**Background**
A contract packer runs short carton lines and still stacks pallets by hand. It wants a collaborative palletizing cell: a robot arm that takes cartons from the cell's own infeed conveyor and stacks them on two pallets, with people walking nearby. The packer will run the cells with its own technicians and pay for every repair.

**Goals**
- Payload of 20 kg at the tool flange, gripper included; cartons weigh up to 15 kg.
- Cartons from 300 × 200 to 400 × 300 mm, 100 to 300 mm high.
- Two pallets of 1,200 × 1,000 × 144 mm, stacked to 2,000 mm above the floor, every corner included.
- At least five cartons a minute with people around.
- A technician with hand tools changes any one drive of the arm within four hours, with no fitting or matching of parts.

**Constraints**
- 120 cells a year, at a works cost below 30,000 dollars each.
- No fence. Collaborative operation to ISO 10218 and ISO/TS 15066, with safety functions to PL d.
- The arm must stay up in a power cut. A trapped person must be freed with the drives' power off.
- Cell and both pallets within 3.3 × 3.3 m of floor.
- No more than 550 kg without pallets, for the site's lifting gear. The cell stands on its own feet; the floor may not be drilled.
- Supply: one 220 V single-phase outlet of 16 A, and compressed air at 0.5 to 0.8 MPa.
- The upstream line hands cartons over 640 mm above the floor.
- The tool flange follows ISO 9409-1-50-4-M6, to take grippers that the packer owns.
- Packing hall with cardboard dust and occasional splashes; the arm to IP54.

## Design

**Far corner below, near edge above**

The pallets lie against the base's sides, 450 mm from the column's axis. The farthest grip point is then about 1,470 mm out. With the tool pointing down, the wrist is 199 mm above the carton, 175 mm behind the tool axis, which moves in a plane 243 mm beside the base axis. A 100 mm carton in the first layer puts the wrist 443 mm above the floor.

Links of 985 and 728 mm give 1,713 mm from shoulder to wrist. From a fixed shoulder at 1,360 mm, that first carton needs √(1,275² + 917²) = 1,571 mm. The top layer is the problem: at the far corner the upper arm rises at about 56°, and its underside crosses the stack's near edge at about 1,810 mm, below the 2,000 mm of cartons. A fixed shoulder at 1,960 mm clears them, but then a 200 mm carton in the first layer needs about 1,910 mm of reach. A pedestal between the two, at 1,580 mm, would have 5 mm of reach left and no clearance at the edge. So the arm stands on a column with 600 mm of lift.

**Standing without floor bolts**

The shoulder can put 1,070 N m into the base. On feet 385 mm from the centre line, a safety factor of two needs 2 × 1,070 / (9.81 × 0.385) = 567 kg, over the limit. Outriggers at the front move the tipping line to about 660 mm from the column. An estimated 350 kg without the conveyor then resists with 350 × 9.81 × 0.66 = 2,270 N m. That is 2.1 times the shoulder's peak, on a guessed mass, and the switchgear pulls the centre of mass back. The factor of two isn't shown until that centre is worked out from the parts; a tilt test must then confirm this. The outriggers also locate the pallets.

The base is welded from 100 × 150 × 3 mm hollow section. Switchgear sits behind the column, in the sheet cabinet that encloses the lift. A separate cabinet would add an enclosure and plugged leads, against the cost aim.

**The lift**

Column, arm and load weigh about 1,430 N. A 750 W servo of 2.4 N m drives a 25 × 10 ball screw through a 2:1 toothed belt: 2.4 × 2 × 2π / 0.010 × 0.9 = 2,700 N. The load turns the screw back with 1,430 × 0.010 / 2π = 2.3 N m. A broken belt would cut off the servo's brake, so a second brake of 5 N m sits on the screw itself.

Two size 25 profile rails carry four carriages, 112 mm apart in height. The shoulder's peak loads each with 1,070 / (0.112 × 2) = 4.8 kN. The rails' welded frame is dowelled on a faced sole plate, so frame and screw bearing share one plane. The column's cover passes a fixed roof plate with 4 mm all round, so the cover itself closes on nothing as it sinks. The hose outlet on the arm's foot does, and a hand needs 100 mm there. With the lowest shoulder at 1,360 mm, the outlet would sink to 24 mm above the roof plate. The column is therefore 90 mm longer and leaves 114 mm, or 104 mm with the saddle on its buffers; this place belongs in the risk assessment. The shoulder travels from 1,450 to 2,050 mm, and the first carton takes √(1,275² + 1,007²) = 1,625 mm of the arm's 1,713.

**Three drives for six joints**

Each joint has a frameless 48 V motor, a hollow 120:1 strain wave gear with its own crossed-roller bearing, a spring-applied brake and two encoders. A planetary gear would add backlash at the end of a long arm.

- Shoulder: the payload asks 20 × 9.81 × 1.89 = 371 N m, and the arm itself about 340, together 711. The gear is rated at 806, and the motor gives 9 × 120 × 0.75 = 810.
- Elbow: about 270 N m, against 281 for the gear and 324 from the motor.
- First wrist joint: about 47 N m, against 64 and 72.

The base joint turns against no weight but swings the same arm, so it takes the shoulder's drive. All three wrist joints share the small one. The large and medium drives share bearings, encoders and board, which keeps the packer's spares few. The brakes hold 1,200, 480 and 144 N m.

**Castings and tubes**

Five patterns make the seven castings of an arm. At 120 arms a year, die-casting tools would not pay, and milling these hollow tees from solid would waste most of the block. They are sand-cast in A356 with 4 to 5 mm walls in the housings, and milled at seals, seats and sockets. Their heavy rings need risers and chills.

The links are drawn 6061 tubes of 130 × 4 and 90 × 3 mm, bonded and pinned to turned ends. At the shoulder's peak, the upper tube's bored end sees 1,070,000 / 45,000 = 24 MPa.

Frame and cabinet parts are sawn or laser-cut and folded, which needs no dedicated tools.

**Joints that come apart**

Except at the elbow casting, which is dowelled and bolted to its drive's flange, each link's spigot sits in a socket under a ring of countersunk screws, whose cones take the shear. In the large sockets, twenty M6 share the peak torque at 1,070 / (0.0875 × 20) = 611 N each in twist; bending by the same moment puts up to 1,220 N on one. One pin in an open slot sets the angle. Nothing is reamed through two pieces, so any joint fits any arm. Rubber bands cover the screws.

The drive is one cartridge held by a ring of screws. A collet grips the wire tube at the output encoder, so undoing its nut frees the stack without breaking a bond.

**Gripping one carton in a full layer**

A clamp needs room beside the carton, which neighbours take away. A foam vacuum gripper holds the top; only its edge pad needs 28 mm beside the carton, on a side that is still open. Each of its 63 cells has a 1 mm orifice, so open cells leak little. A 300 × 200 mm carton covers 40 cells of 26 mm: 40 × 531 mm² × 0.033 MPa = 700 N, against 147 N of weight. The 33 kPa is an estimate.

**Infeed**

Twelve 50 mm rollers at 88.9 mm pitch keep a 300 mm carton on at least three. A 200 W gearmotor under the bed drives them by chains at about 0.3 m/s. Bearings, roller ends, chains, motors, switchgear and safety sensors are bought, as are the lift's profile rails.

**Wires and hose**

Power and bus wires run through the hollow shafts. In the cabinet they join an energy chain of 125 mm radius, 7.8 diameters of its 16 mm vacuum tube. The arm's vacuum hose runs outside, where it is quickly changed. It limits the joints to half a turn each way in use.

**Speed near people**

Three safety radars watch the pick station and both pallets. Full speed is allowed only over base and conveyor with the outer fields clear. Over the pallets, where a stack can hide someone, the limits are always 350 mm/s and 110 N. ISO/TS 15066 allows no more on a clamped abdomen, and 150 N would pass that by 40 N; whether the low limit brings false stops is to be tested. A stop cuts the drives' power and closes all eight brakes. A guarded button frees one chosen axis with the drives' power off.

**Assembly and service**

The base is welded first. The lift is built complete and bolted on, and the cabinet is lowered over it. The arm is wired and tried on the bench, then hoisted on whole; its plug is drawn out through a hand hole in the column. The conveyor is tied on last. Before a drive change the release battery is unplugged, as it keeps the controls alive with the mains off. For the change, cap, cable plate, drive board and, where fitted, its heat bridge come off, the joint is unscrewed from its neighbours, output flange and shaft seal come out, and the cartridge leaves through the output side. The belt is gauged through a window in the sole plate. Once a pan on two screws is off below, the belt can be changed, and the screw brake comes out downward.

**Check against the brief**

- Payload 20 kg: with the tool pointing down, met by calculation at the shoulder (711 of 806 N m) and first wrist joint (47 of 64), but not yet at the elbow. A full load held sideways can overload the first wrist joint, so the controller must bar it. The elbow gear has only about 4% in hand at full stretch, and about half of that with a 400 mm carton, whose centre hangs 33 mm off the tool axis; 20 kg plus a gripper would exceed its mean rating. The forearm's weight, so far estimated, must be worked out from the drawn parts, and cut if the elbow passes 281 N m.
- Carton sizes: met in plan, with 438 mm between the conveyor's sides. On a carton 100 mm high the gripper's edge pad comes 4 mm lower than the side guide's top, so a narrow one must be gripped up to 35 mm off centre; to be tested.
- Pallet corners and 2,000 mm stacks: met for reach. Paths round cabinet and hose are to be tested; the upper arm can't point straight down.
- Five cartons a minute: to be tested; the estimate is six, set by the limit over the pallets. That is with the outer fields clear; with someone in one, five a minute leave 12 × 0.35 = 4.2 m for the way there and back. The far rear corner, 1.3 m across and 1.6 m back from the pick point, takes 2 × √(1.3² + 1.6²) = 4.1 m before any lifting or gripping, so that corner misses the rate. The mean over a full pallet must be worked out, and the pick point moved closer if it falls short; the test must be run with someone in a field, over a full pallet.
- Drive change in four hours: to be tested.
- ISO 10218, ISO/TS 15066 and PL d: to be tested, with contact measurements. PL d also needs its calculation to ISO 13849-1, and the risk assessment must rule out contact with the face, which is allowed only 65 N.
- Power cut and freeing a person: provided for by brakes, release button and battery; to be tested. On the mains alone, the button couldn't free anyone during a power cut, so a battery on the cabinet's backplate takes over for button and controls. It feeds the brakes only while the button is held, or it would keep them open in the cut and let the arm fall. Its two rails take at most 24 × 5 + 48 × 2.4 = 235 W, which is 59 Wh in a quarter of an hour; it holds 77 Wh. With the main switch off it runs the controls too, and is empty after about 77 / (24 × 3.9 + 48 × 0.4) = 0.7 hours. The switch must therefore stay on between shifts, and after a longer time without mains the battery must be charged before the arm runs again.
- Floor: met, about 2.9 × 2.85 m with pallets.
- Mass: met. The estimate is 419 kg; the drawn parts add up to an eighth more, about 471 kg.
- Free standing: to be worked out as above, then tested by tilting.
- Supply: 3.3 kW against 220 × 16 = 3.5 kW, but only while the controller keeps arm and lift together within 2.6 kW; to be tested. Air: an ejector with filter-regulator takes the site's supply; to be tested.
- Handover height: met; rollers are at 637 mm, and the feet adjust.
- Tool flange: met in screws, centring bore, pin and face. The face is turned down to the standard's 63 mm over a height of 5 mm, as a gripper that centres on the outside wouldn't fit on a wider one. This opens the output screws' eight counterbores at the rim, of which two thirds remain.
- IP54: to be tested.
- Cost: not costed, so the 30,000 dollars are still open; castings and bought parts must be priced before release. Sand castings, folded sheet, shared drives and the built-in cabinet serve it.

The first castings should be X-rayed at the shoulder's crotches and the elbow's floor, where feeding is hardest.

design.py (build123d, millimetres) builds the pieces and their assembly, and ends with product, the parts list, where each made piece names the folder of its shop programs. Its other words: bodies: what moves as one, the first standing still; joins: how the copies of a body hold; joints: a tree, each at 0 in the pose drawn; stops: copies that meet at the end of a range; couples: gears, screws, belts and cables; cables: drawn only; order: each copy with the way it comes from, and how far; show: about six seconds of the product at work; yearly: how many are made in a year; spec: the ratings, loads, sizes and flows of such a product; drives: what moves each axis; tools: tool points with their payload. Part 1 of 7:

FILE: design.py
"""Collaborative palletizing cell, 20 kg: a six-axis arm on a lifting column, its cabinet and base, and the infeed conveyor."""

import math
from collections import defaultdict
from dataclasses import dataclass, replace
from functools import cache

from build123d import *


# ---------------------------------------------------------------- fits and threads
SLIP = 0.04  # a pilot's clearance on the diameter
BOND = 0.06  # a bonded seat's
PRESS = 0.08  # a plastic part's interference on the diameter
STRETCH = 0.022  # a rubber band's, as a share of it
RUN = 0.1  # between the parts of a bought unit
LEAD = 0.5  # lead-in chamfer
GAP = 1  # between two links
STOCK = 2.5  # a side, on the castings' machined faces
PITCH = {2.5: 0.45, 3: 0.5, 4: 0.7, 5: 0.8, 6: 1, 8: 1.25, 10: 1.5, 12: 1.75, 16: 2}
CLEAR = {2.5: 2.9, 3: 3.4, 4: 4.5, 5: 5.5, 6: 6.6, 8: 9, 10: 11, 12: 13.5, 16: 16.5}
BOARD_HOLE = {3: 3.2, 4: 4.3}
CAP_HEAD = {2.5: 4.5, 3: 5.5, 4: 7, 5: 8.5, 6: 10, 8: 13, 10: 16}
BUTTON_HEAD = {3: 5.7, 4: 7.6, 5: 9.5, 6: 10.5}
SUNK_HEAD = 2.24  # ISO 10642, times the thread
FINE = 1.5  # pitch of glands and panel fittings
NUTS = {4: (7, 3.2), 16: (24, 14.8)}  # ISO 4032: across flats, height
RIVET_NUTS = {4: (6, 8, 2.5), 6: (9, 11, 3.5)}  # for threads in sheet and tube, as set: outside, length, and where the thread begins
WASHERS = {"Washer M6": (6.4, 12, 1.6), "Washer M8": (8.4, 16, 1.6), "Thick washer M6": (6.4, 17, 3), "End washer M6": (6.6, 22, 2),  # ISO 7089, DIN 7349, DIN 440
           "Sealing washer M3": (3.2, 5.5, 0.5), "Sealing washer M4": (4.2, 7, 0.5), "Sealing washer M6": (6.2, 10, 1)}  # bore, outside, thickness
DOWELS, DOWEL_SINK = {6: 14, 8: 16}, 0.3  # ISO 2338: diameter and length; how far a radial one lies below the surface
PIN_PLAY = 0.05  # a dowel is pressed into one piece, and has this play in the other
KEYS, KEY_L, KEY_SCREW = {5: 3, 6: 3.5}, 16, (5, 6)  # DIN 6885 A: the square's side, and its depth in the shaft


# ---------------------------------------------------------------- the joints' drives
@dataclass(frozen=True)
class Stack:
    """Shaft, brake, encoders and board; drives of neighbouring sizes share all but the brake."""
    name: str
    bearing: tuple  # bore, outside, width, and the diameter between the rings
    shaft_bore: float
    rotor_seat: float
    plate_t: float
    screw: float  # thread of the posts, and of the brake's, end plate's and cap's screws
    plate_screw_l: float
    brake_d: float
    brake_l: float
    brake_pcd: float
    brake_screw_l: float
    disc_d: float
    post_pcd: float
    post_af: float
    posts: tuple  # under the board, and over it
    board_d: float
    socket_r: float
    phase_pitch: float  # of the motor's three terminals or contacts
    tube_d: float
    tube_wall: float
    tube_seal: tuple  # outside and width
    tail_bearing: tuple  # the output encoder's, as bearing
    wire_d: float


@dataclass(frozen=True)
class Drive:
    """One size of joint. z runs along its axis, from the housing's output face toward the cap."""
    name: str
    stack: Stack
    d: float
    wall: float
    flange_d: float  # the output flange, on which the seal runs
    seal_d: float
    seal_w: float
    gear_d: float
    gear_out: float
    gear_bore: float
    wave_l: float
    ring_pcd: float
    ring_screw: tuple
    out_pcd: float
    out_screw: tuple
    out_z: float
    ring_z: float
    case_z: float
    seat_z: float
    seat_t: float
    pilot_d: float
    stator_d: float
    stator_l: float
    rotor_d: float
    lead_d: float  # of each of the motor's three leads
    lead_r: float  # where they come through the end plate
    cap_low: float  # the cap's depth on the side of the branch
    slant: float
    cap_round: float
    ratio: int
    rated: float
    peak: float

    bearing_z = property(lambda g: g.case_z + 4)
    stator_z = property(lambda g: g.bearing_z + g.stack.bearing[2] + 4)
    case_end = property(lambda g: g.stator_z + g.stator_l + 4)
    case_d = property(lambda g: g.pilot_d - 1)
    case_pcd = property(lambda g: (g.case_d + g.stator_d) / 2)
    gear_end = property(lambda g: g.case_z - 2)
    wave_z = property(lambda g: g.gear_end - g.wave_l)
    rear_bearing_z = property(lambda g: g.case_end - PILOT)
    brake_z = property(lambda g: g.case_end + g.stack.plate_t)
    disc_z = property(lambda g: g.brake_z + g.stack.brake_l)
    board_z = property(lambda g: g.brake_z + g.stack.posts[0])
    plate_z = property(lambda g: g.board_z + BOARD_T + g.stack.posts[1])
    tube_l = property(lambda g: round(g.plate_z + COLLET_TOP - TUBE_Z))
    cap_mid = property(lambda g: g.cap_low + g.d / 2 * math.tan(math.radians(g.slant)))


PILOT, BOARD_T, PLATE_T, TUBE_Z = 3, 2.4, 5, 4
RING_SCREWS, OUT_SCREWS, CASE_SCREWS = 12, 8, 6
POST_ANGLES, POST_STUD, BOARD_STUD, TOP_STUD = (60, 180, 300), 6, 8, 10
SHAFT_STEP, SHAFT_FLAT, DISC_L, SEAL_HUB, TAIL_LIP, TIE_HOLE = 2, 1, 6, 5, 2, 4
DISC_HUB, DISC_SCREW, DISC_SCREW_Z = 10, (3, 4), 7.5  # the motor encoder's hub, and its two set screws
COLLET_WALL, COLLET_CONE, COLLET_TOP, COLLET_PITCH, COLLET_SLIT = 1.5, 9.5, 11, 0.75, 0.8  # the output encoder's collet; heights from the cable plate's underside
RETAINER_T, RETAINER_RIM, RETAINER_SCREW, RETAINER_SCREWS = 3, 9, (3, 8), 4
HEAD_SIZE, HEAD_HOLES, HEAD_SCREW, HEAD_BOLT = (10, 18, 7), 12, (2.5, 10), (2.5, 12)
SOCKET_ANGLES = {"branch power": 14, "branch bus": -30, "motor": 120, "brake": 160, "tube power": 203, "tube bus": 229, "motor encoder": 255, "output encoder": 279}
MATED_H = {"power": 20, "motor": 20, "bus": 12, "brake": 10, "encoder": 8}  # each plug in its socket, or an angled lug on its terminal
PLUG_PITCH, LUG_OFF, LEAD_ANGLE, LEAD_PLAY = 5, 4, 80, 1
# The heat bridge of the large boards: from the axis to its shelf, the pad's far edge, its leg and its back; width, the shelf's underside, and the step under the terminals.
BRIDGE_X, BRIDGE_W, BRIDGE_SHELF, BRIDGE_STEP, BRIDGE_SCREW, BRIDGE_GRIP, THERMAL_PAD = (27, 44, 49, 60), 40, 24, 3, (4, 30), 24, 1
BRIDGE_HOLES = [(sum(BRIDGE_X[2:]) / 2, y) for y in (-11, 11)]
BOARD_TURN = SOCKET_ANGLES["motor"] - 90  # a board is laid out with its motor socket straight up
CAP_TOP, CAP_BOSS, CAP_SCREW_L, CAP_FLOOR, CAP_DRAFT = 3, 11.4, 10, 4, 0.75
CAP_PANELS, PANEL_SINK, RIB_H = {"Large": ((0.28, 0.25), (-0.375, 0.11)), "Medium": ((0.28, 0.25),)}, 0.4, 0.5  # middle and length of the ribs, as shares of the diameter
GASKET_T, GASKET_SET = 1, 0.85  # flat rubber, free and fitted
CAP_FOAM, CAP_FOAM_SET = 3, 2.15  # closed-cell foam, free and fitted

BIG = Stack("Large", bearing=(40, 62, 12, 49), shaft_bore=28, rotor_seat=46, plate_t=13, screw=4, plate_screw_l=20, brake_d=96, brake_l=22, brake_pcd=84, brake_screw_l=30,
            disc_d=50, post_pcd=108, post_af=7, posts=(35, 17), board_d=124, socket_r=52, phase_pitch=13.5, tube_d=25, tube_wall=1.5, tube_seal=(32, 4),
            tail_bearing=(30, 37, 4, 33.2), wire_d=4.2)
MIDDLING = replace(BIG, brake_d=86, brake_l=18, brake_pcd=76, brake_screw_l=25)
LITTLE = Stack("Small", bearing=(25, 37, 7, 28.8), shaft_bore=17, rotor_seat=28, plate_t=11, screw=3, plate_screw_l=16, brake_d=52, brake_l=14, brake_pcd=45, brake_screw_l=20,
               disc_d=30, post_pcd=62, post_af=5.5, posts=(30, 15), board_d=94, socket_r=38, phase_pitch=4.2, tube_d=15, tube_wall=1, tube_seal=(21, 3),
               tail_bearing=(20, 27, 4, 23.2), wire_d=2.4)
# The reducers have the outside of hat-type strain wave units, sizes 45, 32 and 20; rated is their limit for the mean torque, peak the one for starts and stops.
# At 75% through the gear the motors give 810, 324 and 72 N m for good. The brakes hold 1200, 480 and 144 N m at the joint: half as much again as the load at full stretch or more, and somewhat over the gears' peak.
LARGE = Drive("Large", BIG, d=208, wall=5, flange_d=175, seal_d=200, seal_w=10, gear_d=190, gear_out=160, gear_bore=120, wave_l=28, ring_pcd=178, ring_screw=(6, 65),
              out_pcd=140, out_screw=(8, 25), out_z=12, ring_z=24, case_z=67, seat_z=77, seat_t=14, pilot_d=162, stator_d=140, stator_l=60, rotor_d=82, lead_d=4.2, lead_r=66,
              cap_low=10, slant=11, cap_round=6, ratio=120, rated=806, peak=1070)
MEDIUM = Drive("Medium", MIDDLING, d=172, wall=4.5, flange_d=145, seal_d=158, seal_w=8, gear_d=142, gear_out=114, gear_bore=80, wave_l=22, ring_pcd=132, ring_screw=(5, 50),
               out_pcd=100, out_screw=(6, 20), out_z=10, ring_z=20, case_z=50, seat_z=58, seat_t=13, pilot_d=122, stator_d=104, stator_l=42, rotor_d=64, lead_d=3.4, lead_r=48,
               cap_low=11, slant=11, cap_round=8, ratio=120, rated=281, peak=459)
SMALL = Drive("Small", LITTLE, d=114, wall=4, flange_d=90, seal_d=100, seal_w=6, gear_d=90, gear_out=72, gear_bore=50, wave_l=16, ring_pcd=84, ring_screw=(3, 35),
              out_pcd=62, out_screw=(4, 16), out_z=8, ring_z=16, case_z=36, seat_z=42, seat_t=10, pilot_d=77, stator_d=60, stator_l=26, rotor_d=36, lead_d=2, lead_r=27.5,
              cap_low=12, slant=0, cap_round=4, ratio=120, rated=64, peak=107)


# ---------------------------------------------------------------- the arm's links
@dataclass(frozen=True)
class Socket:
    """The mouth of a branch: a bore for the next piece's spigot. A close ring of countersunk screws holds it, and their cones take the shear without play.
    One pin in the spigot slides into an open slot and clocks it, so that any joint fits any arm, and comes off once the screws are out."""
    d: float
    bore: float
    depth: float
    screw: float
    count: int

    slot = property(lambda k: k.depth / 2 + CLOCK_PIN / 2 + 0.5)


@dataclass(frozen=True)
class Housing:
    """A joint's casting: a barrel along z with a branch along x."""
    name: str
    drive: Drive
    socket: Socket
    branch_z: float
    branch_l: float
    blend: float
    top_post: float

    length = property(lambda h: h.drive.plate_z + PLATE_T + h.top_post + CAP_BOSS)
    rim_z = property(lambda h: h.length - h.drive.cap_mid - CAP_FOAM_SET)


# At the drives' peak torque a screw takes 610 N of twist and 1220 N of bending in the large sockets, 1150 N in the elbow's and 600 N in the wrists'.
LARGE_SOCKET = Socket(190, LARGE.flange_d, 20, 6, 20)  # bore, screws and pin
MEDIUM_SOCKET = Socket(160, MEDIUM.flange_d, 20, 6, 12)
ELBOW_SOCKET = Socket(114, 100, 16, 5, 16)
SMALL_SOCKET = Socket(106, SMALL.flange_d, 16, 5, 8)
SOCKET_SCREW_L, SOCKET_SINK, CLOCK_PIN = 16, 0.5, 6
BASE_HOUSING = Housing("Base housing", LARGE, LARGE_SOCKET, branch_z=126, branch_l=130, blend=6, top_post=30)
SHOULDER_HOUSING = Housing("Shoulder housing", LARGE, LARGE_SOCKET, branch_z=112, branch_l=172, blend=12, top_post=10)
ELBOW_HOUSING = Housing("Elbow housing", MEDIUM, MEDIUM_SOCKET, branch_z=92, branch_l=160, blend=10, top_post=10)
WRIST_HOUSING = Housing("Wrist housing", SMALL, SMALL_SOCKET, branch_z=72, branch_l=102, blend=6, top_post=10)
TOP_POSTS = {(h.drive.stack.screw, h.top_post) for h in (BASE_HOUSING, SHOULDER_HOUSING, ELBOW_HOUSING, WRIST_HOUSING)}

SHOULDER_Z, UPPER_ARM, FOREARM = 1450, 985, 728
BASE_ANGLE, UPPER_LEAN, ELBOW_BEND, ELBOW_RANGE = -4.5, 39.5, 110.5, 160
UPPER_TUBE, FORE_TUBE = (130, 4), (90, 3)  # outside, and wall
TUBE_LAP, TUBE_SKIM, TUBE_BOND = 55, 0.6, 0.2  # the lap, what is bored out of the drawn tube there, and the glue's room
TUBE_PIN, TUBE_PIN_HOLE, TUBE_PIN_ANGLES = 6, 6.1, (90, 270)  # under the hose's straps; pressed into the ends, they clock and lock them
# Tube ends: socket, tube, length of the collar and of the flare.
UPPER_ROOT, UPPER_TIP = (LARGE_SOCKET, UPPER_TUBE, 6, 62), (MEDIUM_SOCKET, UPPER_TUBE, 3, 42)
FORE_ROOT, FORE_TIP = (ELBOW_SOCKET, FORE_TUBE, 10, 36), (SMALL_SOCKET, FORE_TUBE, 3, 46)
ELBOW_SHAPE = ((MEDIUM.d, 0), (168, 30), (154, 68), (130, 112), (112, 162))  # diameter, z
ELBOW_Z, ELBOW_L, ELBOW_BLEND, ELBOW_WALL = 82, 142, 10, 4.5
ELBOW_RECESS, ELBOW_FLOOR, ELBOW_MOUTH, ELBOW_PCD, ELBOW_SCREW, ELBOW_HOLE = 5, 17, 90, 68, (8, 25), 40
ELBOW_PIN, ELBOW_PIN_PCD, ELBOW_PIN_ANGLES = 8, 120, (90, 270)  # they clock the elbow on its drive, and take 3.8 kN each at the peak torque
COVER_H, COVER_PCD = 32, 100
BANDS = {"Foot band": (LARGE_SOCKET.d, LARGE.d, 34), "Seam band": (LARGE_SOCKET.d, 199, 19), "Shoulder band": (LARGE_SOCKET.d, 198, 32),
         "Upper arm band": (MEDIUM_SOCKET.d, 168, 34), "Elbow band": (ELBOW_SOCKET.d, 122, 34), "Wrist band": (SMALL_SOCKET.d, SMALL.d, 32)}  # inside, outside, width
FOOT_D, FOOT_T, FOOT_BORE = 240, 16, 166
FOOT_PCD, FOOT_SCREW, FOOT_SCREWS = 222, (8, 30), 8  # the heads lie outside the band and the base joint, to both sides of the outlet
FOOT_PIN, FOOT_PIN_ANGLES, FOOT_SLOT = 8, (120, 300), 2  # the first dowel has a round hole, the second a radial slot that is so much longer than wide
OUTLET_ANGLE, OUTLET_Z, OUTLET_THREAD, OUTLET_R = 30, 34, 25, 170
OUTLET_LOW, OUTLET_NOSE, OUTLET_BORE, OUTLET_KEY = 13, (22, 28), 13, 12  # the body under its axis; the stud's nose inside the foot, the air's way, and the hexagon socket in it
TOOL_Z, TOOL_PCD, TOOL_PILOT, TOOL_PILOT_L, TOOL_PIN, TOOL_PLUG_Z = 16, 50, 31.5, 6, 6, -5.5
TOOL_FACE, TOOL_RIM = 63, 5  # the face's diameter, on which some grippers centre, and its height; the output screws' counterbores open at this rim
HOSE_D, BLUE_D, STRAP_W, STRAP_T, HOLDER_ANGLE, HOLDER_OFF, HOLDER_W = 22, 16, 9, 1.5, 80, 23, 20
UPPER_STRAPS, FORE_STRAPS = (285, 746), (203, 557)

# ---------------------------------------------------------------- gripper
STEM_FLANGE, STEM_D, STEM_L, STEM_PCD, STEM_SCREW = (66, 12), 38, 62, 24, (6, 25)
GRIP_W, GRIP_L, CHAMBER_H, CHAMBER_WALL, CHAMBER_TOP, CHAMBER_R, CHAMBER_BOSS = 270, 390, 35, 12, 5, 12, (60, 14)
SUCTION_T, FOAM_T, PAD_W, PAD_H = 6, 8, 28, 25
# Each cell has an orifice. A carton of 300 x 200 covers 40 cells; the other 23 leak 190 L/min, which leaves 33 kPa and a grip of 700 N for 15 kg.
SUCTION_GRID, SUCTION_PITCH, SUCTION_HOLE, FOAM_HOLE = (7, 9), 35, 1, 26
GRIP_SCREWS = [(x * (GRIP_W - CHAMBER_WALL) / 2, y) for x in (-1, 1) for y in (-150, -50, 50, 150)] + [(x, y * (GRIP_L - CHAMBER_WALL) / 2) for x in (-60, 60) for y in (-1, 1)]
FITTING_AT, FITTING_THREAD = (-70, -148), 20
SWITCH_AT, SWITCH_SIZE, SWITCH_HOLES, SWITCH_PORT = (60, -110), (90, 50, 26), 70, 7
CARTON, CARTON_FRAME = (262, 356, 220), 28  # its front is a sunk panel in a frame

# ---------------------------------------------------------------- base
SKIN, SHEET, PLATE = 1.5, 2, 3  # the cabinet's panels, other sheet, and brackets
DECK_W, DECK_Y0, DECK_Y1, DECK_Z, BASE_Z = 900, -772, 832, 240, 68
BEAM_W, BEAM_H, BEAM_WALL, BEAM_X = 100, 150, 3, 145
SPAN, END_T, COLLAR = 1970, 8, (30, 4)
PAD_SIZE = (90, 40, 20)
LIFT_BOLT_X = 135
LIFT_BOLT_Y, REAR_PAD_Y = (-280, 50, 290), (500, 690)
CLEAT_Y, CLEAT_Z = (-295, 150, 370, 705), 252  # the screws along the cabinet's lower edge
CLEAT_SIZE, CLEAT_SCREW = (24, 50, 20), (6, 12)
BRACKET_T, BRACKET_R, BRACKET_L, BRACKET_H, BRACKET_Z, BRACKET_FOOT = 8, 10, 74, 90, 62, 47
BRACKET_HOLES = [(y, z) for y in (-28, 28) for z in (104, 136)]
REAR_FOOT_X, FOOT_PLATE = 385, (80, 10)
STAY_X, STAY_Y, STAY_SIZE, STAY_T = 220, -500, (40, 208, 66), 4
STAY_TIES = (6, 20)  # the row of holes for cable ties: diameter and pitch
GROMMET_D, PAN_SIZE, PAN_POSTS = 40, (124, -288, 72, 65), [(0, -270), (0, 56)]  # the pan's width, ends and depth, and the spacers that it hangs on
PALLET_SENSOR = (-70, 88)  # y, z: it faces the middle block or stringer of a pallet of 1200 that lies against the outrigger
PALLET_RADAR = (660, 150)  # y, z: behind the pallet; its 120 degrees take in the pallet's place and the way to it
TIE_X, TIE_W, TIE_Z = -100, 70, 120
FRONT_BEAM_Y, REAR_BEAM_Y = DECK_Y0 + SHEET + BEAM_W / 2, DECK_Y1 - SHEET - BEAM_W / 2

# ---------------------------------------------------------------- lift
STROKE, OVERRUN, LIMIT_TRIP, LIFT_T = 600, 10, 2, 15  # past each end of the working stroke a switch trips, and then the buffers are met
SOLE_W, SOLE_Y0, SOLE_Y1 = 320, -310, 320
COLUMN, COLUMN_WALL, COLUMN_Z, NUT_PLATE_T, COLUMN_TOP = 180, 4, 340, 11.5, 1221  # so high that a hand has room between roof plate and hose outlet
# The column's cover is as wide as the arm plate, and reaches into the cabinet at any height: nothing closes on the roof, and a wiper shuts the gap round it.
HOOD, HOOD_T, HOOD_Z, HOOD_GAP = 244, 1.5, 505, 4
WIPER_T, WIPER_SET, WIPER_LIP = 2, 1.7, 0.3  # free and fitted, and how far it presses on the cover
GUARD_TUBE, GUARD_TOP = (63.5, 2), 1080
SADDLE_W, SADDLE_H, SADDLE_T = 300, 200, 19.5
BUFFER_D, BUFFER_H, BUFFER_X, BUFFER_Y = 20, 15, 140, 100
# Size 25 profile rails with narrow carriages.
RAIL_X, GUIDE_RAIL, GUIDE_PITCH, GUIDE_H, CARRIAGE, CARRIAGE_HOLES, CARRIAGE_SPAN = 122, (23, 22, 820), 60, 40, (48, 34.5, 84), 35, 112
CARRIAGE_THREAD = 8
UPRIGHT_W, UPRIGHT_D, UPRIGHT_WALL, RAIL_SEAT = 60, 100, 8, 1
TOP_BAR_EAR, TOP_SCREW_Y, GUSSET = (25, 88), (176, 222), (70, 240, 8)  # an ear's width and front
FOOT_BAR_T, FRAME_X, FRAME_SCREW_Y, FRAME_PIN = 11.5, 78, (168, 302), 8
SCREW_D, SCREW_LEAD, SCREW_TOP, SCREW_JOURNAL, SCREW_END = 25, 10, 1060, 17, 15
SCREW_BRAKE, BRAKE_ARM, BRAKE_SPACER = (84, 32, 30), (48, 60, 4), 40  # outside, length and hub; the torque arm's width, reach and thickness
BRAKE_HOLES, END_SCREW = [(x, -50) for x in (-16, 16)], (6, 16)
NUT_D, NUT_L, NUT_FLANGE, NUT_PCD = 40, 85, (62, 12), 51
SUPPORT_D, SUPPORT_H, SUPPORT_FLANGE, SUPPORT_PCD = 50, 45, (77, 22), 62
SERVO_Y, SERVO_W, SERVO_L, SERVO_PILOT, SERVO_PCD, SERVO_SHAFT = -199, 80, 170, 70, 90, (19, 40)
SERVO_PLATE, SERVO_SLOTS, SERVO_TRAVEL = (144, -255, -143, 6), [(x, y) for x in (-58, 58) for y in (-235, -163)], 10
WINDOW = (90, -245, -66)  # width and ends of the opening through which the belt is changed; its middle lies open, to gauge the tension
PULLEYS, PULLEY_W, PULLEY_Z, BELT_W, PULLEY_HUB = (37, 75.2), 20, 217, 15, 14  # HTD 5M, 24 and 48 teeth
LIMIT_SIZE, LIMIT_HOLES = (18, 94, 18), (170, 180)
LIFT_GUARD, LIFT_GUARD_STEP, LIFT_GUARD_SCREWS = (272, 208), 560, (590, 830, 1070)  # its widths over and between the gussets, the height where they meet, and those of its screws
ARM_PLATE_T, ARM_BOLT, CABLE_HOLE = 15, 62, 130
PLUG_HOLE_AT, PLUG_HOLE, TUBE_HOLE_AT, TUBE_HOLE = (20, -44), 40, (-38, -22), 30
HAND_HOLE, ENTRY_Z = (-10, 450, 90), 470  # in the column's front: x, z and diameter; and the height at which wires and tube pass it
# The energy chain hangs in front of the servo. Its radius is 7.8 diameters of the vacuum tube and 8.3 of the arm cable, and its bend rises by half of the stroke.
LOOP_R, LOOP_AT, LOOP_ENDS = 125, (-49, -268, 402), (735, 425)  # the middle of the bend, on the chain's back; the heights of its fixed and its moving end
LOOP_SECTION, LOOP_ROOM, LOOP_EAR = (64, 28), (50, 21), (27, 10, 4)  # outside and inside; an end's two screws lie beside its middle, above and below its top, on an ear so thick
ARM_CABLE_D, BUS_D = 15, 5
LOOP_LINES = ((16.5, BLUE_D), (31, BUS_D), (37.5, BUS_D), (49, ARM_CABLE_D))  # vacuum, bus, enable and power: distance from the chain's back, and diameter
LOOP_BRACKET, CHAIN_ARM = (60, 40, 25), (45, 115, 403, 4)  # reach, height and flange; the arm's sides, lower edge and thickness
UNION_Z, ARM_SOCKET_Z, BULKHEAD_L, PLUG_THREAD, PLUG_SIZE = 450, 482, 20, 10, (27, 55)
SOLE_Z = DECK_Z + LIFT_T
SERVO_Z = SOLE_Z + SERVO_PLATE[3]
SERVO_KEY_Z = PULLEY_Z + PULLEY_W + PULLEY_HUB / 2 - 2
SCREW_BRAKE_Z = PULLEY_Z - SCREW_BRAKE[1]
FRAME_Z = SOLE_Z + FOOT_BAR_T
SADDLE_Z = SOLE_Z + BUFFER_H + OVERRUN
TOP_BAR_Z = SADDLE_Z + SADDLE_H + STROKE + OVERRUN + BUFFER_H
LIMIT_Z = (SADDLE_Z - LIMIT_TRIP, SADDLE_Z + SADDLE_H + STROKE + LIMIT_TRIP)
RAIL_Y = COLUMN / 2 + SADDLE_T + GUIDE_H
UPRIGHT_Y = RAIL_Y - RAIL_SEAT + UPRIGHT_D / 2
FRAME_Y = RAIL_Y + 1.5  # what is welded to the uprights lies behind this, so that the cutter runs out at both ends of the rails' seats
RAIL_Z = SOLE_Z + BUFFER_H
GUIDE_HOLES = [20 + k * GUIDE_PITCH for k in range(14)]
FOOT_Z = COLUMN_TOP + ARM_PLATE_T
FOOT_H = SHOULDER_Z - BASE_HOUSING.branch_z - GAP - FOOT_Z

# ---------------------------------------------------------------- cabinet
CAB_W, CAB_Y0, CAB_SEAM, CAB_Y1, CAB_TOP, CAB_LIP = 390, -400, 192, 773, 1126, 20
SLOPE_Y, SLOPE_Z = 543, 990
ROOF_PLATE, ROOF_SCREWS = (300, 440, 15), [(x, y) for x in (-110, 110) for y in (-190, 190)]  # its screws
DOOR_Y0, DOOR_Y1, DOOR_Z0, DOOR_Z1, DOOR_SLOPE, DOOR_GAP, DOOR_LIP = 226, 746, 274, 1103, (522, 972), 3, 16
HINGE_Z, HINGE_H, HINGE_LEAF, HINGE_T, HINGE_HOLE = (428, 850), 50, 21, 5, (14, 15)
LATCH_Y, LATCH_Z, LATCH_SIZE, LATCH_HOLE = 283, 700, (26, 90), 20
REBATE, DOOR_FOAM, DOOR_FOAM_SET = (8, 10), 5, 3.5  # how far the rebate reaches outside and inside the door's outline; its foam, free and fitted
DOOR_SWITCH, DOOR_SWITCH_TAB, DOOR_SWITCH_L = (268, 550), 32, 30
FRONT_SCREWS = [(x, z) for x in (-183, 183) for z in (280, 692, 1104)]
AIR_UNIT, AIR_HOLES, AIR_VALVE, AIR_OUT = (-50, 352), 110, (150, 392), 40
FRONT_GLANDS, COUPLING = ((76, 326), (108, 326)), (158, 312)
RADAR_AT, RADAR_SIZE, RADAR_HOLES = (35, -300), (95, 55, 80), 70
BUTTONS, PANEL_THREAD, PANEL_HOLE, CONTACT_L = ((-70, 500), (60, 500)), 22, 22.5, 45
MAIN_SWITCH, MODE_SWITCH, RELEASE_BUTTON, MAINS_GLAND = (110, 900), (20, 945), (-60, 945), (-100, 300)
FAN_AT, FAN_SIZE, FAN_HOLES, VENT_Z = (20, 420), (120, 38), 105, 790
FILTER_T, PENDANT_AT, PENDANT_SIZE, PENDANT_SOCKET = 16, (-40, 590), (290, 210, 45), (-100, 400)
CRADLE_W, CRADLE_BACK, CRADLE_LIP, CRADLE_PLAY = 160, 120, 40, 2.5
BACK_Y, BACK_Z, BACK_SIZE, BACK_LIP = 500, 635, (480, 670), 22
EARTH_AT = (700, 810)  # y, z
# The earth studs' heads lie under the upper hinge and under the air unit's bracket
DOOR_EARTH, FRONT_EARTH, LIFT_EARTH = (DOOR_Y1 + DOOR_GAP / 2 - HINGE_HOLE[0], HINGE_Z[1]), (AIR_UNIT[0], 384), 530
LUG_T, LUG_REACH, LUG_H, STUD_L = 0.8, 11, 9, 8
DIN_Z, DIN_L = 880, 440  # top-hat rail 35 x 7.5 to EN 60715
# Switchgear on the rail: width, height, depth, and y of each copy.
DIN_GEAR = {"Terminal block": (60, 50, 45, (690,)), "Breaker": (36, 85, 70, (640,)), "Arm breaker": (36, 85, 70, (602,)), "Contactor": (45, 77, 86, (560, 510)), "Fuse terminals": (32, 62, 58, (469,)),
            "Safety relay": (67.5, 99, 114, (417,)), "Control supply": (40, 125, 113, (361,)), "Earth terminals": (48, 50, 45, (312,))}
# Units screwed to the backplate by two ears: width, height, depth, y, z.
PLATE_GEAR = {"Arm supply": (326, 107, 41, 452, 735), "Standby supply": (194, 55, 26, 533, 642), "Arm buffer": (360, 75, 70, 470, 518), "Lift drive": (55, 170, 160, 680, 700), "Brake shunt": (165, 40, 25, 545, 584),
              "Ejector": (120, 50, 60, 350, 586), "Vacuum filter": (110, 44, 50, 345, 642), "Controller": (300, 170, 90, 520, 390),
              "Release battery": (84, 140, 50, 308, 392)}  # beside the lift's gusset, which limits its depth
EAR = 14

# ---------------------------------------------------------------- conveyor
CONV_W, CONV_L, CONV_Y, CONV_Z, SIDE_H = 550, 1068, -1446, 545, 125
NEAR_DEPTH, FAR_DEPTH = 43, 63
ROLLERS, ROLLER_PITCH, ROLLER_Y, ROLLER_Z, ROLLER_D, ROLLER_WALL, SPINDLE_D = 12, 88.9, -1452, 612, 50, 1.5, 15
ROLLER_X0, ROLLER_X1, ROLLER_COLLAR, SLEEVE_D = -202, 224, 58, 24
SPROCKET_ROOT, CHAIN_H, CHAIN_W, CHAIN_ROWS = 48.6, 10, 16, (-230, -250)  # 08B on 14 teeth
SPROCKET_HOLE = 66  # passes the teeth, 64.4 across at most to ISO 606
CHAIN_WINDOW, CHAIN_LID, CHAIN_LID_Z, CHAIN_LID_SCREWS = (124, 114), (176, 138), 472, (154, 94)  # in the far hanger
HANGER_EARTH_Z, PLATE_EARTH_X, STAND_EARTH_Y, LID_EARTH = 330, 170, -1250, (0, -50)
SPACER_GAPS, NEAR_SPACERS, FAR_SPACERS = (0, 4, 9), 23, 46
GUIDE_TOP, GUIDE_END = 724, -1044
STOP_Y, STOP_X1, STOP_H, STOP_FOOT, STOP_HOLE = -942, 265, 57, 30, 16
TAB_Y, TAB_Z, TAB_SIZE, TAB_SLOT, TAB_SCREW_Z, TAB_T = -1022, 640, (45, 148), (14, 58, 739), 655, 5
POST_Y, POST_SIZE, POST_HOLES = (-1597, -1165), (40, 40, 84), 24
LEG, LEG_WALL, LEG_X, LEG_Y, LEG_Z, BAR_Z = 50, 3, 245, (-1750, -950), 138, 185
LEG_CAP, LEG_SCREW_Y, LEG_PLUG_T = (50, 110, 5), (-42, -68), 16
HANGER_Y, HANGER_W, HANGER_Z, HANGER_DEPTH, HANGER_HOLES, HANGER_TRAVEL = -1442, 206, 307, 40, (65, 388), 10
MOTOR_PLATE_Z, MOTOR_PLATE_W, MOTOR_Z, MOTOR_X, MOTOR_D, MOTOR_L, MOTOR_SHAFT = 360, 180, 433, -232, 120, 358, 22
MOTOR_FEET = [(x, y) for x in (-210, -140) for y in (-62, 62)]
BOX_Y, BOX_Z, BOX_SIZE, BOX_PLATE_Z = -1056, 315, (163, 156, 180), 134
BOX_GLANDS, BOX_LID_SCREWS, BOX_LID_LIP, BOX_EARTH = ((28, 14), (28, -24)), (10, 50), 16, (60, 60)
STRIP_AT, STRIP_SIZE, STRIP_HOLES = 112, (80, 30, 26), 60
SPEED_AT, SPEED_FACE, SPEED_BODY, SELECTOR_AT, LAMP_AT = (-1027, 315), (72, 106), (62, 82, 100), (-1100, 284), (-1100, 346)
ROLLER_AT = [ROLLER_Y + (k - (ROLLERS - 1) / 2) * ROLLER_PITCH for k in range(ROLLERS)]
SPACER_Y = [ROLLER_AT[k] + ROLLER_PITCH / 2 for k in SPACER_GAPS]
CONV_TOP = CONV_Z + SIDE_H

X, Y, Z = Vector(1, 0, 0), Vector(0, 1, 0), Vector(0, 0, 1)
UP = (Align.CENTER, Align.CENTER, Align.MIN)


# ================================================================ features
def spot(at, way, x=None):
    """A place whose z looks along way."""
    return Location(Plane(origin=at, z_dir=way) if x is None else Plane(origin=at, x_dir=x, z_dir=way))


def polar(r, angle, z=0.0):
    return Vector(r * math.cos(math.radians(angle)), r * math.sin(math.radians(angle)), z)


def angles(count, half=False):
    return [360 / count * (k + half / 2) for k in range(count)]


def circle(pcd, turns, z=0.0, way=Z):
    """Places on a bolt circle."""
    return [spot(polar(pcd / 2, a, z), way) for a in turns]


def radial(d, turns, z):
    """Places round a diameter that look outward."""
    return [spot(polar(d / 2, a, z), polar(1, a), Z) for a in turns]


def square(side):
    return [(x * side / 2, y * side / 2) for x in (-1, 1) for y in (-1, 1)]


def contour(*corners):
    """Half the section of a round piece, from corners (diameter, z); a third number chamfers the corner."""
    points, plain = [], [Vector(c[0] / 2, c[1]) for c in corners]
    for k, (corner, p) in enumerate(zip(corners, plain)):
        sides = (plain[k - 1], plain[(k + 1) % len(plain)])
        points += [p + (q - p).normalized() * corner[2] for q in sides] if len(corner) > 2 else [p]
    with BuildSketch(Plane.XZ) as half:
        with BuildLine():
            Polyline(*points, close=True)
        make_face()
    return half.sketch


def ring(outside, inside, z0, z1, mode=Mode.ADD):
    revolve(contour((inside, z0), (outside, z0), (outside, z1), (inside, z1)), Axis.Z, mode=mode)


def block(x0, x1, y0, y1, z0, z1, mode=Mode.ADD):
    with Locations(((x0 + x1) / 2, (y0 + y1) / 2, (z0 + z1) / 2)):
        Box(abs(x1 - x0), abs(y1 - y0), abs(z1 - z0), mode=mode)


def hexagon(af, z0, z1, mode=Mode.ADD):
    with BuildSketch(Plane.XY.offset(z0)) as flats:
        RegularPolygon(af / 2, 6, major_radius=False)
    extrude(flats.sketch, z1 - z0, mode=mode)


def holes(spots, *corners):
    """A hole of this contour (diameter, depth) at each place, against the place's z."""
    with BuildPart() as drill:
        revolve(contour((0, -corners[0][1]), *((d, -deep) for d, deep in corners)), Axis.Z)
    with Locations(*spots):
        add(drill.part, mode=Mode.SUBTRACT)


def drilled(spots, d, depth, proud=0.0):
    """proud starts it above a curved face."""
    holes(spots, (d, -proud), (d, depth), (0, depth))


def tapped(spots, d, engaged):
    """A blind thread for a screw that goes in so far, with the tap drill's hole and point under it."""
    core, depth = round(d - PITCH[d], 1), engaged + 2 * PITCH[d]
    floor = depth + 3 * PITCH[d]
    holes(spots, (d, 0), (d, depth), (core, depth), (core, floor), (0, floor + 0.3 * core))


def counterbored(spots, d, depth, sink):
    holes(spots, (CAP_HEAD[d] + 1, 0), (CAP_HEAD[d] + 1, sink), (CLEAR[d], sink), (CLEAR[d], depth), (0, depth))


def countersunk(spots, d, depth, sink=0.0):
    mouth = SUNK_HEAD * d + 2 * sink
    holes(spots, (mouth + 2 * sink, -sink), (CLEAR[d], (mouth - CLEAR[d]) / 2), (CLEAR[d], depth), (0, depth))


def on_top(points, z):
    return [spot((x, y, z), Z) for x, y in points]


def box_section(w, h, wall):
    """Hollow section, with a corner radius of twice the wall."""
    with BuildSketch() as section:
        RectangleRounded(w, h, 2 * wall)
        RectangleRounded(w - 2 * wall, h - 2 * wall, wall, mode=Mode.SUBTRACT)
    return section.sketch


def inset(corners, by):
    """A convex outline, counter-clockwise, with each side moved inward by its own amount."""
    points = [Vector(*c) for c in corners]
    normals = [Z.cross(b - a).normalized() for a, b in zip(points, points[1:] + points[:1])]
    moved = []
    for k, p in enumerate(points):
        m, n = normals[k - 1], normals[k]
        moved.append(p + Vector(by[k - 1] * n.Y - by[k] * m.Y, by[k] * m.X - by[k - 1] * n.X) / m.cross(n).Z)
    return moved


def oblong(x0, x1, y0, y1):
    return [(x0, y0), (x1, y0), (x1, y1), (x0, y1)]


def folded(corners, heights, t, r=None):
    """Sheet on z = 0 with a flange bent up from each side that has a height. Corners and heights are outside sizes."""
    r = r or t
    base = inset(corners, [(r + t) * bool(h) for h in heights])
    sides = [(b - a).normalized() for a, b in zip(base, base[1:] + base[:1])]
    with BuildPart() as sheet:
        with BuildSketch():
            Polygon(*base, align=None)
        extrude(amount=t)
        for k, height in enumerate(heights):
            if not height:
                continue
            after = (k + 1) % len(base)
            length, across = (base[after] - base[k]).length, Plane(origin=base[k], x_dir=sides[k].cross(Z), z_dir=-sides[k])
            # At a blunt corner the bend ends short, as a relief.
            before, behind = (2 * t * bool(heights[j]) * (sides[k].get_angle(sides[j]) < 80) for j in (k - 1, after))
            with BuildSketch(across.offset(-before)):
                with Locations((0, r + t)):
                    Circle(r + t)
                    Circle(r, mode=Mode.SUBTRACT)
                Rectangle(r + t, r + t, align=(Align.MIN, Align.MIN), mode=Mode.INTERSECT)
            extrude(amount=before + behind - length)
            # Neighbouring flanges close the corner to within 0.3.
            early, late = (bool(heights[j]) * max(r * math.tan(math.radians(sides[k].get_angle(sides[j]) / 2)) - 0.3, 0) for j in (k - 1, after))
            with BuildSketch(across.offset(early)):
                with Locations((r, r + t)):
                    Rectangle(t, height - r - t, align=(Align.MIN, Align.MIN))
            extrude(amount=-(length + early + late))
    return sheet.part


def loop(wheels, thickness):
    """The face of a belt or chain round wheels (x, y, diameter), given counter-clockwise."""
    with BuildSketch() as band:
        for grow, mode in ((thickness, Mode.ADD), (0, Mode.SUBTRACT)):
            spans = []
            for (ax, ay, ad), (bx, by, bd) in zip(wheels, wheels[1:] + wheels[:1]):
                run = Vector(bx - ax, by - ay)
                out = run.normalized().rotate(Axis.Z, -math.degrees(math.acos((ad - bd) / 2 / run.length)))
                spans.append((Vector(ax, ay) + out * (ad / 2 + grow), Vector(bx, by) + out * (bd / 2 + grow)))
            with BuildLine():
                for (a, b), (c, _) in zip(spans, spans[1:] + spans[:1]):
                    Line(a, b)
                    TangentArc(b, c, tangent=b - a)
            make_face(mode=mode)
    return band.sketch


# ================================================================ standard parts
def shank(d, length, top=0.0):
    tip = min(0.12 * d, 0.6)
    return (d, top), (d, -length, tip), (0, -length)


def make_cap_screw(d, length):
    """ISO 4762."""
    with BuildPart() as screw:
        revolve(contour((0, d), (CAP_HEAD[d], d, 0.1 * d), (CAP_HEAD[d], 0), *shank(d, length)), Axis.Z)
        hexagon(0.8 * d, 0.45 * d, d, Mode.SUBTRACT)
    return screw.part


def make_button_screw(d, length):
    """ISO 7380."""
    head, high = BUTTON_HEAD[d], 0.55 * d
    with BuildPart() as screw:
        revolve(contour((0, high), (0.42 * head, high), (0.9 * head, 0.4 * high), (head, 0.15 * high), (head, 0), *shank(d, length)), Axis.Z)
        hexagon(0.6 * d, 0.3 * high, high, Mode.SUBTRACT)
    return screw.part


def make_sunk_screw(d, length):
    """ISO 10642."""
    with BuildPart() as screw:
        revolve(contour((0, 0), (SUNK_HEAD * d, 0), *shank(d, length, -(SUNK_HEAD - 1) * d / 2)), Axis.Z)
        hexagon(0.64 * d, -0.44 * d, 0, Mode.SUBTRACT)
    return screw.part


def make_set_screw(d, length):
    """ISO 4026."""
    with BuildPart() as screw:
        revolve(contour((0, 0), *shank(d, length)), Axis.Z)
        hexagon(d / 2, -0.6 * d, 0, Mode.SUBTRACT)
    return screw.part


def nut(d, af, high):
    with BuildPart() as part:
        hexagon(af, 0, high)
        Hole(d / 2)
    return part.part


def make_nut(d):
    """ISO 4032."""
    return nut(d, *NUTS[d])


def make_rivet_nut(d):
    """Knurled, with a thin head that lies flush at z = 0; head and bulge are left out"""
    outside, length, free = RIVET_NUTS[d]
    with BuildPart() as part:
        revolve(contour((d + 0.6, 0), (outside, 0), (outside, -length, LEAD), (d, -length), (d, -free), (d + 0.6, -free)), Axis.Z)
    return part.part


def make_washer(bore, outside, t):
    with BuildPart() as washer:
        ring(outside, bore, 0, t)
    return washer.part


def key_shape(w, x0, x1, z, mode=Mode.ADD):
    """A round-ended key along z, about this height."""
    with BuildSketch(Plane.YZ.offset(x0)) as outline:
        with Locations((0, z)):
            SlotOverall(KEY_L, w, rotation=90)
    extrude(outline.sketch, x1 - x0, mode=mode)


def key_seat(w, shaft_d, z):
    key_shape(w, shaft_d / 2 - KEYS[w], shaft_d, z, Mode.SUBTRACT)


def parallel_key(w):
    with BuildPart() as key:
        key_shape(w, 0, w, 0)
    return key.part


def make_key_5():
    return parallel_key(5)


def make_key_6():
    return parallel_key(6)


def make_gland_nut():
    return nut(16, 20, 5)


def make_dowel(d, length):
    """ISO 2338."""
    with BuildPart() as pin:
        revolve(contour((0, 0), (d, 0, 0.6), (d, length, 0.6), (0, length)), Axis.Z)
    return pin.part


def make_tool_pin():
    return make_dowel(TOOL_PIN, 12)


def post_stud(d, length):
    """The upper posts reach through the board and the cable plate."""
    return TOP_STUD if (d, length) in TOP_POSTS else BOARD_STUD if length in (BIG.posts[1], LITTLE.posts[1]) else POST_STUD


def make_post(d, length):
    """Hexagon standoff with a stud below and a thread above."""
    with BuildPart() as post:
        hexagon(BIG.post_af if d == BIG.screw else LITTLE.post_af, 0, length)
        revolve(contour((0, 0), *shank(d, post_stud(d, length))), Axis.Z)
        drilled([spot((0, 0, length), Z)], d, POST_STUD + 2)
    return post.part


def make_spacer(length):
    """Hexagon spacer, tapped M6 through."""
    return nut(6, 10, length)


def make_cable_gland():
    with BuildPart() as gland:
        revolve(contour((0, -8), (16, -8), (16, 0), (15.2, 0), (15.2, 5.5), (21.2, 5.5), (21.2, 20), (15.2, 25), (0, 25)), Axis.Z)
        hexagon(19, 0, 3.5)
        Hole(5.25)
    return gland.part


def levelling_foot(d, high):
    with BuildPart() as foot:
        revolve(contour((0, 0), (d, 0, 2), (d, 12), (0.8 * d, 20), (40, 25), (34, 34), (16, 38), (16, high, 1), (0, high)), Axis.Z)
    return foot.part


BASE_FOOT, CONVEYOR_FOOT = (90, 148), (100, 190)  # diameter, height


def make_base_foot():
    return levelling_foot(*BASE_FOOT)


def make_conveyor_foot():
    return levelling_foot(*CONVEYOR_FOOT)


# ================================================================ the drive inside each joint
def flatted(d, z0, z1):
    """A bore with one flat, for the rotor shaft."""
    with BuildSketch(Plane.XY.offset(z0)) as bore:
        Circle(d / 2)
        with Locations((d / 2 - SHAFT_FLAT, 0)):
            Rectangle(d, d, align=(Align.MIN, Align.CENTER), mode=Mode.SUBTRACT)
    extrude(bore.sketch, z1 - z0, mode=Mode.SUBTRACT)


def head_holes(s):
    """Where an encoder's head is screwed on, before it is turned to its angle."""
    return [(s.disc_d / 2 + 0.5 + HEAD_SIZE[0] / 2, y * HEAD_HOLES / 2) for y in (-1, 1)]


def head_spots(s, encoder, z, way=Z):
    return [Rot(0, 0, SOCKET_ANGLES[encoder]) * spot((x, y, z), way) for x, y in head_holes(s)]


def reducer_ring(g):
    """The reducer's fixed part: circular spline and the crossed-roller bearing's outer ring."""
    mid = (g.ring_z + g.gear_end) / 2
    with BuildPart() as part:
        revolve(contour((g.gear_out, g.ring_z), (g.gear_d, g.ring_z, LEAD), (g.gear_d, g.case_z, LEAD), (g.gear_out, g.case_z),
                        (g.gear_out, mid + 3), (g.gear_out - 3, mid + 3), (g.gear_out - 3, mid - 3), (g.gear_out, mid - 3)), Axis.Z)
        drilled(circle(g.ring_pcd, angles(RING_SCREWS, True), g.case_z), CLEAR[g.ring_screw[0]], g.case_z)
    return part.part


def reducer_output(g):
    """Flexspline and the crossed-roller bearing's inner ring."""
    mid, d = (g.ring_z + g.gear_end) / 2, g.gear_out - RUN
    with BuildPart() as part:
        revolve(contour((g.gear_bore, g.out_z, LEAD), (d, g.out_z, LEAD), (d, g.gear_end), (g.gear_bore, g.gear_end)), Axis.Z)
        ring(g.gear_d, d - 3, mid - 3 - RUN / 2, mid + 3 + RUN / 2, Mode.SUBTRACT)
        drilled(circle(g.out_pcd, angles(OUT_SCREWS, True), g.out_z, -Z), g.out_screw[0], out_depth(g))
    return part.part


def out_depth(g):
    return 2.5 * g.out_screw[0] + 2

def wave_generator(g):
    """Its rear hub bears on the front bearing's inner ring, and its front hub holds the wire tube's seal."""
    s = g.stack
    journal, _, _, between = s.bearing
    with BuildPart() as part:
        revolve(contour((0, g.wave_z), (0.7 * g.gear_bore, g.wave_z), (0.7 * g.gear_bore, g.wave_z + 6), (g.gear_bore - 1, g.wave_z + 6), (g.gear_bore - 1, g.gear_end), (0, g.gear_end)), Axis.Z)
        ring(journal + 6, s.tube_seal[0], g.wave_z - SEAL_HUB, g.wave_z)
        ring(between - 0.5, 0, g.gear_end, g.bearing_z)
        ring(journal + 0.2, 0, g.gear_end - 0.5, g.bearing_z, Mode.SUBTRACT)
        flatted(journal - SHAFT_STEP, g.wave_z - 0.5, g.gear_end)
    return part.part


def retainer_holes(s, z, way=Z):
    return circle(s.bearing[1] + RETAINER_RIM, angles(RETAINER_SCREWS), z, way)


def motor_case(g):
    """Carries the stator, and the front bearing, which locates the shaft both ways; the reducer is piloted on its front."""
    _, race, width, between = g.stack.bearing
    nose, seat, shoulder, recess = g.case_z - 1.5, g.stator_d + BOND, g.bearing_z + width, race + 2 * RETAINER_RIM + 1
    with BuildPart() as case:
        revolve(contour((recess, nose), (g.gear_out - SLIP, nose, LEAD), (g.gear_out - SLIP, g.case_z), (g.gear_d, g.case_z, LEAD), (g.gear_d, g.seat_z, LEAD),
                        (g.pilot_d - 0.1, g.seat_z), (g.pilot_d - 0.1, g.seat_z + 6), (g.case_d, g.seat_z + 8), (g.case_d, g.case_end, LEAD),
                        (seat, g.case_end, LEAD), (seat, g.stator_z), (seat - 5, g.stator_z), (seat - 5, g.stator_z - 1), (between + 4, g.stator_z - 1), (between + 4, shoulder),
                        (race, shoulder), (race, g.bearing_z, LEAD), (recess, g.bearing_z)), Axis.Z)
        drilled(circle(g.ring_pcd, angles(RING_SCREWS, True), g.seat_z), CLEAR[g.ring_screw[0]], g.seat_z - g.case_z)
        tapped(circle(g.case_pcd, angles(CASE_SCREWS, True), g.case_end), g.stack.screw, g.stack.plate_screw_l - g.stack.plate_t)
        tapped(retainer_holes(g.stack, g.bearing_z, -Z), RETAINER_SCREW[0], RETAINER_SCREW[1] - RETAINER_T)
    return case.part


def retainer(s):
    """Holds the front bearing's outer ring against the wave generator's pull."""
    with BuildPart() as part:
        ring(s.bearing[1] + 2 * RETAINER_RIM, s.bearing[3] + 4, 0, RETAINER_T)
        drilled(retainer_holes(s, RETAINER_T), CLEAR[RETAINER_SCREW[0]], RETAINER_T)
    return part.part


def stator(g):
    with BuildPart() as part:
        revolve(contour((g.rotor_d + 1.2, 4), (g.rotor_d + 5, 4), (g.rotor_d + 5, 0), (g.stator_d, 0, LEAD), (g.stator_d, g.stator_l, LEAD),
                        (g.rotor_d + 5, g.stator_l), (g.rotor_d + 5, g.stator_l - 4), (g.rotor_d + 1.2, g.stator_l - 4)), Axis.Z)
    return part.part


def rotor(g):
    with BuildPart() as part:
        ring(g.rotor_d, g.stack.rotor_seat, 0, g.stator_l - 8)
    return part.part


def rotor_shaft(g):
    """Hollow; one flat drives the wave generator, the other the brake disc."""
    s = g.stack
    journal, end, seat = s.bearing[0], s.bearing[0] - SHAFT_STEP - BOND, s.rotor_seat - BOND
    shoulder, collar, disc = g.bearing_z + s.bearing[2], g.stator_z + 4, s.bearing[0] - 2 * SHAFT_STEP - BOND
    with BuildPart() as shaft:
        revolve(contour((s.shaft_bore, g.wave_z, LEAD), (end, g.wave_z, LEAD), (end, g.gear_end), (journal + 0.01, g.gear_end, 0.3), (journal + 0.01, shoulder),
                        (seat, shoulder), (seat, collar - 3), (s.rotor_seat + 5, collar - 3), (s.rotor_seat + 5, collar), (seat, collar), (seat, g.rear_bearing_z, 0.3),
                        (journal + 0.01, g.rear_bearing_z), (journal + 0.01, g.brake_z, 0.3), (end, g.brake_z), (end, g.disc_z, 0.3), (disc, g.disc_z),
                        (disc, g.disc_z + DISC_HUB, LEAD), (s.shaft_bore, g.disc_z + DISC_HUB, LEAD)), Axis.Z)
        for z0, z1 in shaft_flats(g):
            block(end / 2 - SHAFT_FLAT, end, -end, end, z0, z1, Mode.SUBTRACT)
    return shaft.part


def shaft_flats(g):
    return (g.wave_z, g.gear_end), (g.brake_z, g.disc_z)


def inner_ring(bearing):
    bore, _, width, between = bearing
    with BuildPart() as part:
        ring(between, bore, 0, width)
        ring(between + 1, between - 1.5, width / 3 - 0.02, 2 * width / 3 + 0.02, Mode.SUBTRACT)
    return part.part


def outer_ring(bearing):
    """With the row of balls as a rib"""
    _, outside, width, between = bearing
    with BuildPart() as part:
        revolve(contour((between + RUN, 0), (outside, 0, 0.3), (outside, width, 0.3), (between + RUN, width)), Axis.Z)
        ring(between + 1, between - 1.5 + RUN, width / 3, 2 * width / 3)
    return part.part


WAVE_WASHER = 1  # as fitted


def wave_washer(s):
    with BuildPart() as part:
        ring(s.bearing[1] - 0.6, s.bearing[3] + 3, 0, WAVE_WASHER)
    return part.part


def lead_angles(g):
    step = math.degrees((g.lead_d + LEAD_PLAY + 1.5) / g.lead_r)
    return [LEAD_ANGLE + k * step for k in (-1, 0, 1)]


def bridge_spots(z):
    return [Rot(0, 0, SOCKET_ANGLES["motor"]) * p for p in on_top(BRIDGE_HOLES, z)]


def end_plate(g):
    """Closes the motor case, and carries rear bearing, brake and posts. The motor's leads come out through it, so that the cartridge passes the housing's flange."""
    s = g.stack
    _, race, width, between = s.bearing
    floor = width + WAVE_WASHER - PILOT
    with BuildPart() as plate:
        revolve(contour((race, -PILOT, LEAD), (g.stator_d + BOND - SLIP, -PILOT, LEAD), (g.stator_d + BOND - SLIP, 0), (g.case_d, 0), (g.case_d, s.plate_t, LEAD),
                        (between + 2, s.plate_t), (between + 2, floor), (race, floor)), Axis.Z)
        drilled(circle(g.case_pcd, angles(CASE_SCREWS, True), s.plate_t), CLEAR[s.screw], s.plate_t)
        tapped(circle(s.brake_pcd, POST_ANGLES, s.plate_t), s.screw, s.brake_screw_l - s.brake_l)
        tapped(circle(s.post_pcd, POST_ANGLES, s.plate_t), s.screw, POST_STUD)
        drilled(circle(2 * g.lead_r, lead_angles(g), s.plate_t), g.lead_d + LEAD_PLAY, s.plate_t + PILOT)
        if g is not SMALL:
            tapped(bridge_spots(s.plate_t), BRIDGE_SCREW[0], BRIDGE_SCREW[1] - BRIDGE_GRIP)
    return plate.part


BRIDGE_H = BIG.posts[0] - THERMAL_PAD


def make_heat_bridge():
    """Reaches over the brake to the board's switches and shunt, and takes their 27 W to the end plate, and so to the housing, at about 1 K a watt with its pad."""
    near, edge, leg, back = BRIDGE_X
    low = BRIDGE_H - BRIDGE_STEP
    with BuildPart() as bridge:
        with BuildSketch(Plane.XZ):
            Polygon((leg, 0), (back, 0), (back, low), (edge, low), (edge, BRIDGE_H), (near, BRIDGE_H), (near, BRIDGE_SHELF), (leg, BRIDGE_SHELF), align=None)
        extrude(amount=BRIDGE_W / 2, both=True)
        counterbored(on_top(BRIDGE_HOLES, low), BRIDGE_SCREW[0], low, low - BRIDGE_GRIP)
    return bridge.part


def make_thermal_pad():
    """Drawn as fitted; free, it is 1.5 thick"""
    with BuildPart() as pad:
        block(*BRIDGE_X[:2], -BRIDGE_W / 2, BRIDGE_W / 2, 0, THERMAL_PAD)
    return pad.part


def brake_body(s):
    """Magnet, springs and armature of a spring-applied brake."""
    with BuildPart() as body:
        ring(s.brake_d, s.bearing[0] + 6, 0, s.brake_l)
        ring(s.brake_pcd - 6, 0, 3 - RUN, 6 + RUN, Mode.SUBTRACT)
        drilled(circle(s.brake_pcd, POST_ANGLES, s.brake_l), CLEAR[s.screw], s.brake_l)
        drilled(head_spots(s, "motor encoder", s.brake_l), HEAD_SCREW[0], 5)
    return body.part


def brake_disc(s):
    """Its hub slides onto the shaft's flat, between the shoulder and the motor encoder's ring. The friction disc floats on the hub's spline; both are drawn as one"""
    with BuildPart() as disc:
        ring(s.bearing[0] + 4, 0, 0, s.brake_l)
        ring(s.brake_pcd - 8, 0, 3, 6)
        flatted(s.bearing[0] - SHAFT_STEP, 0, s.brake_l)
    return disc.part


def disc_screws(s, play=0.0):
    """The tops of the motor encoder's set screws."""
    return radial(s.bearing[0] - 2 * SHAFT_STEP + 2 * DISC_SCREW[1] - play, (0, 90), DISC_SCREW_Z)
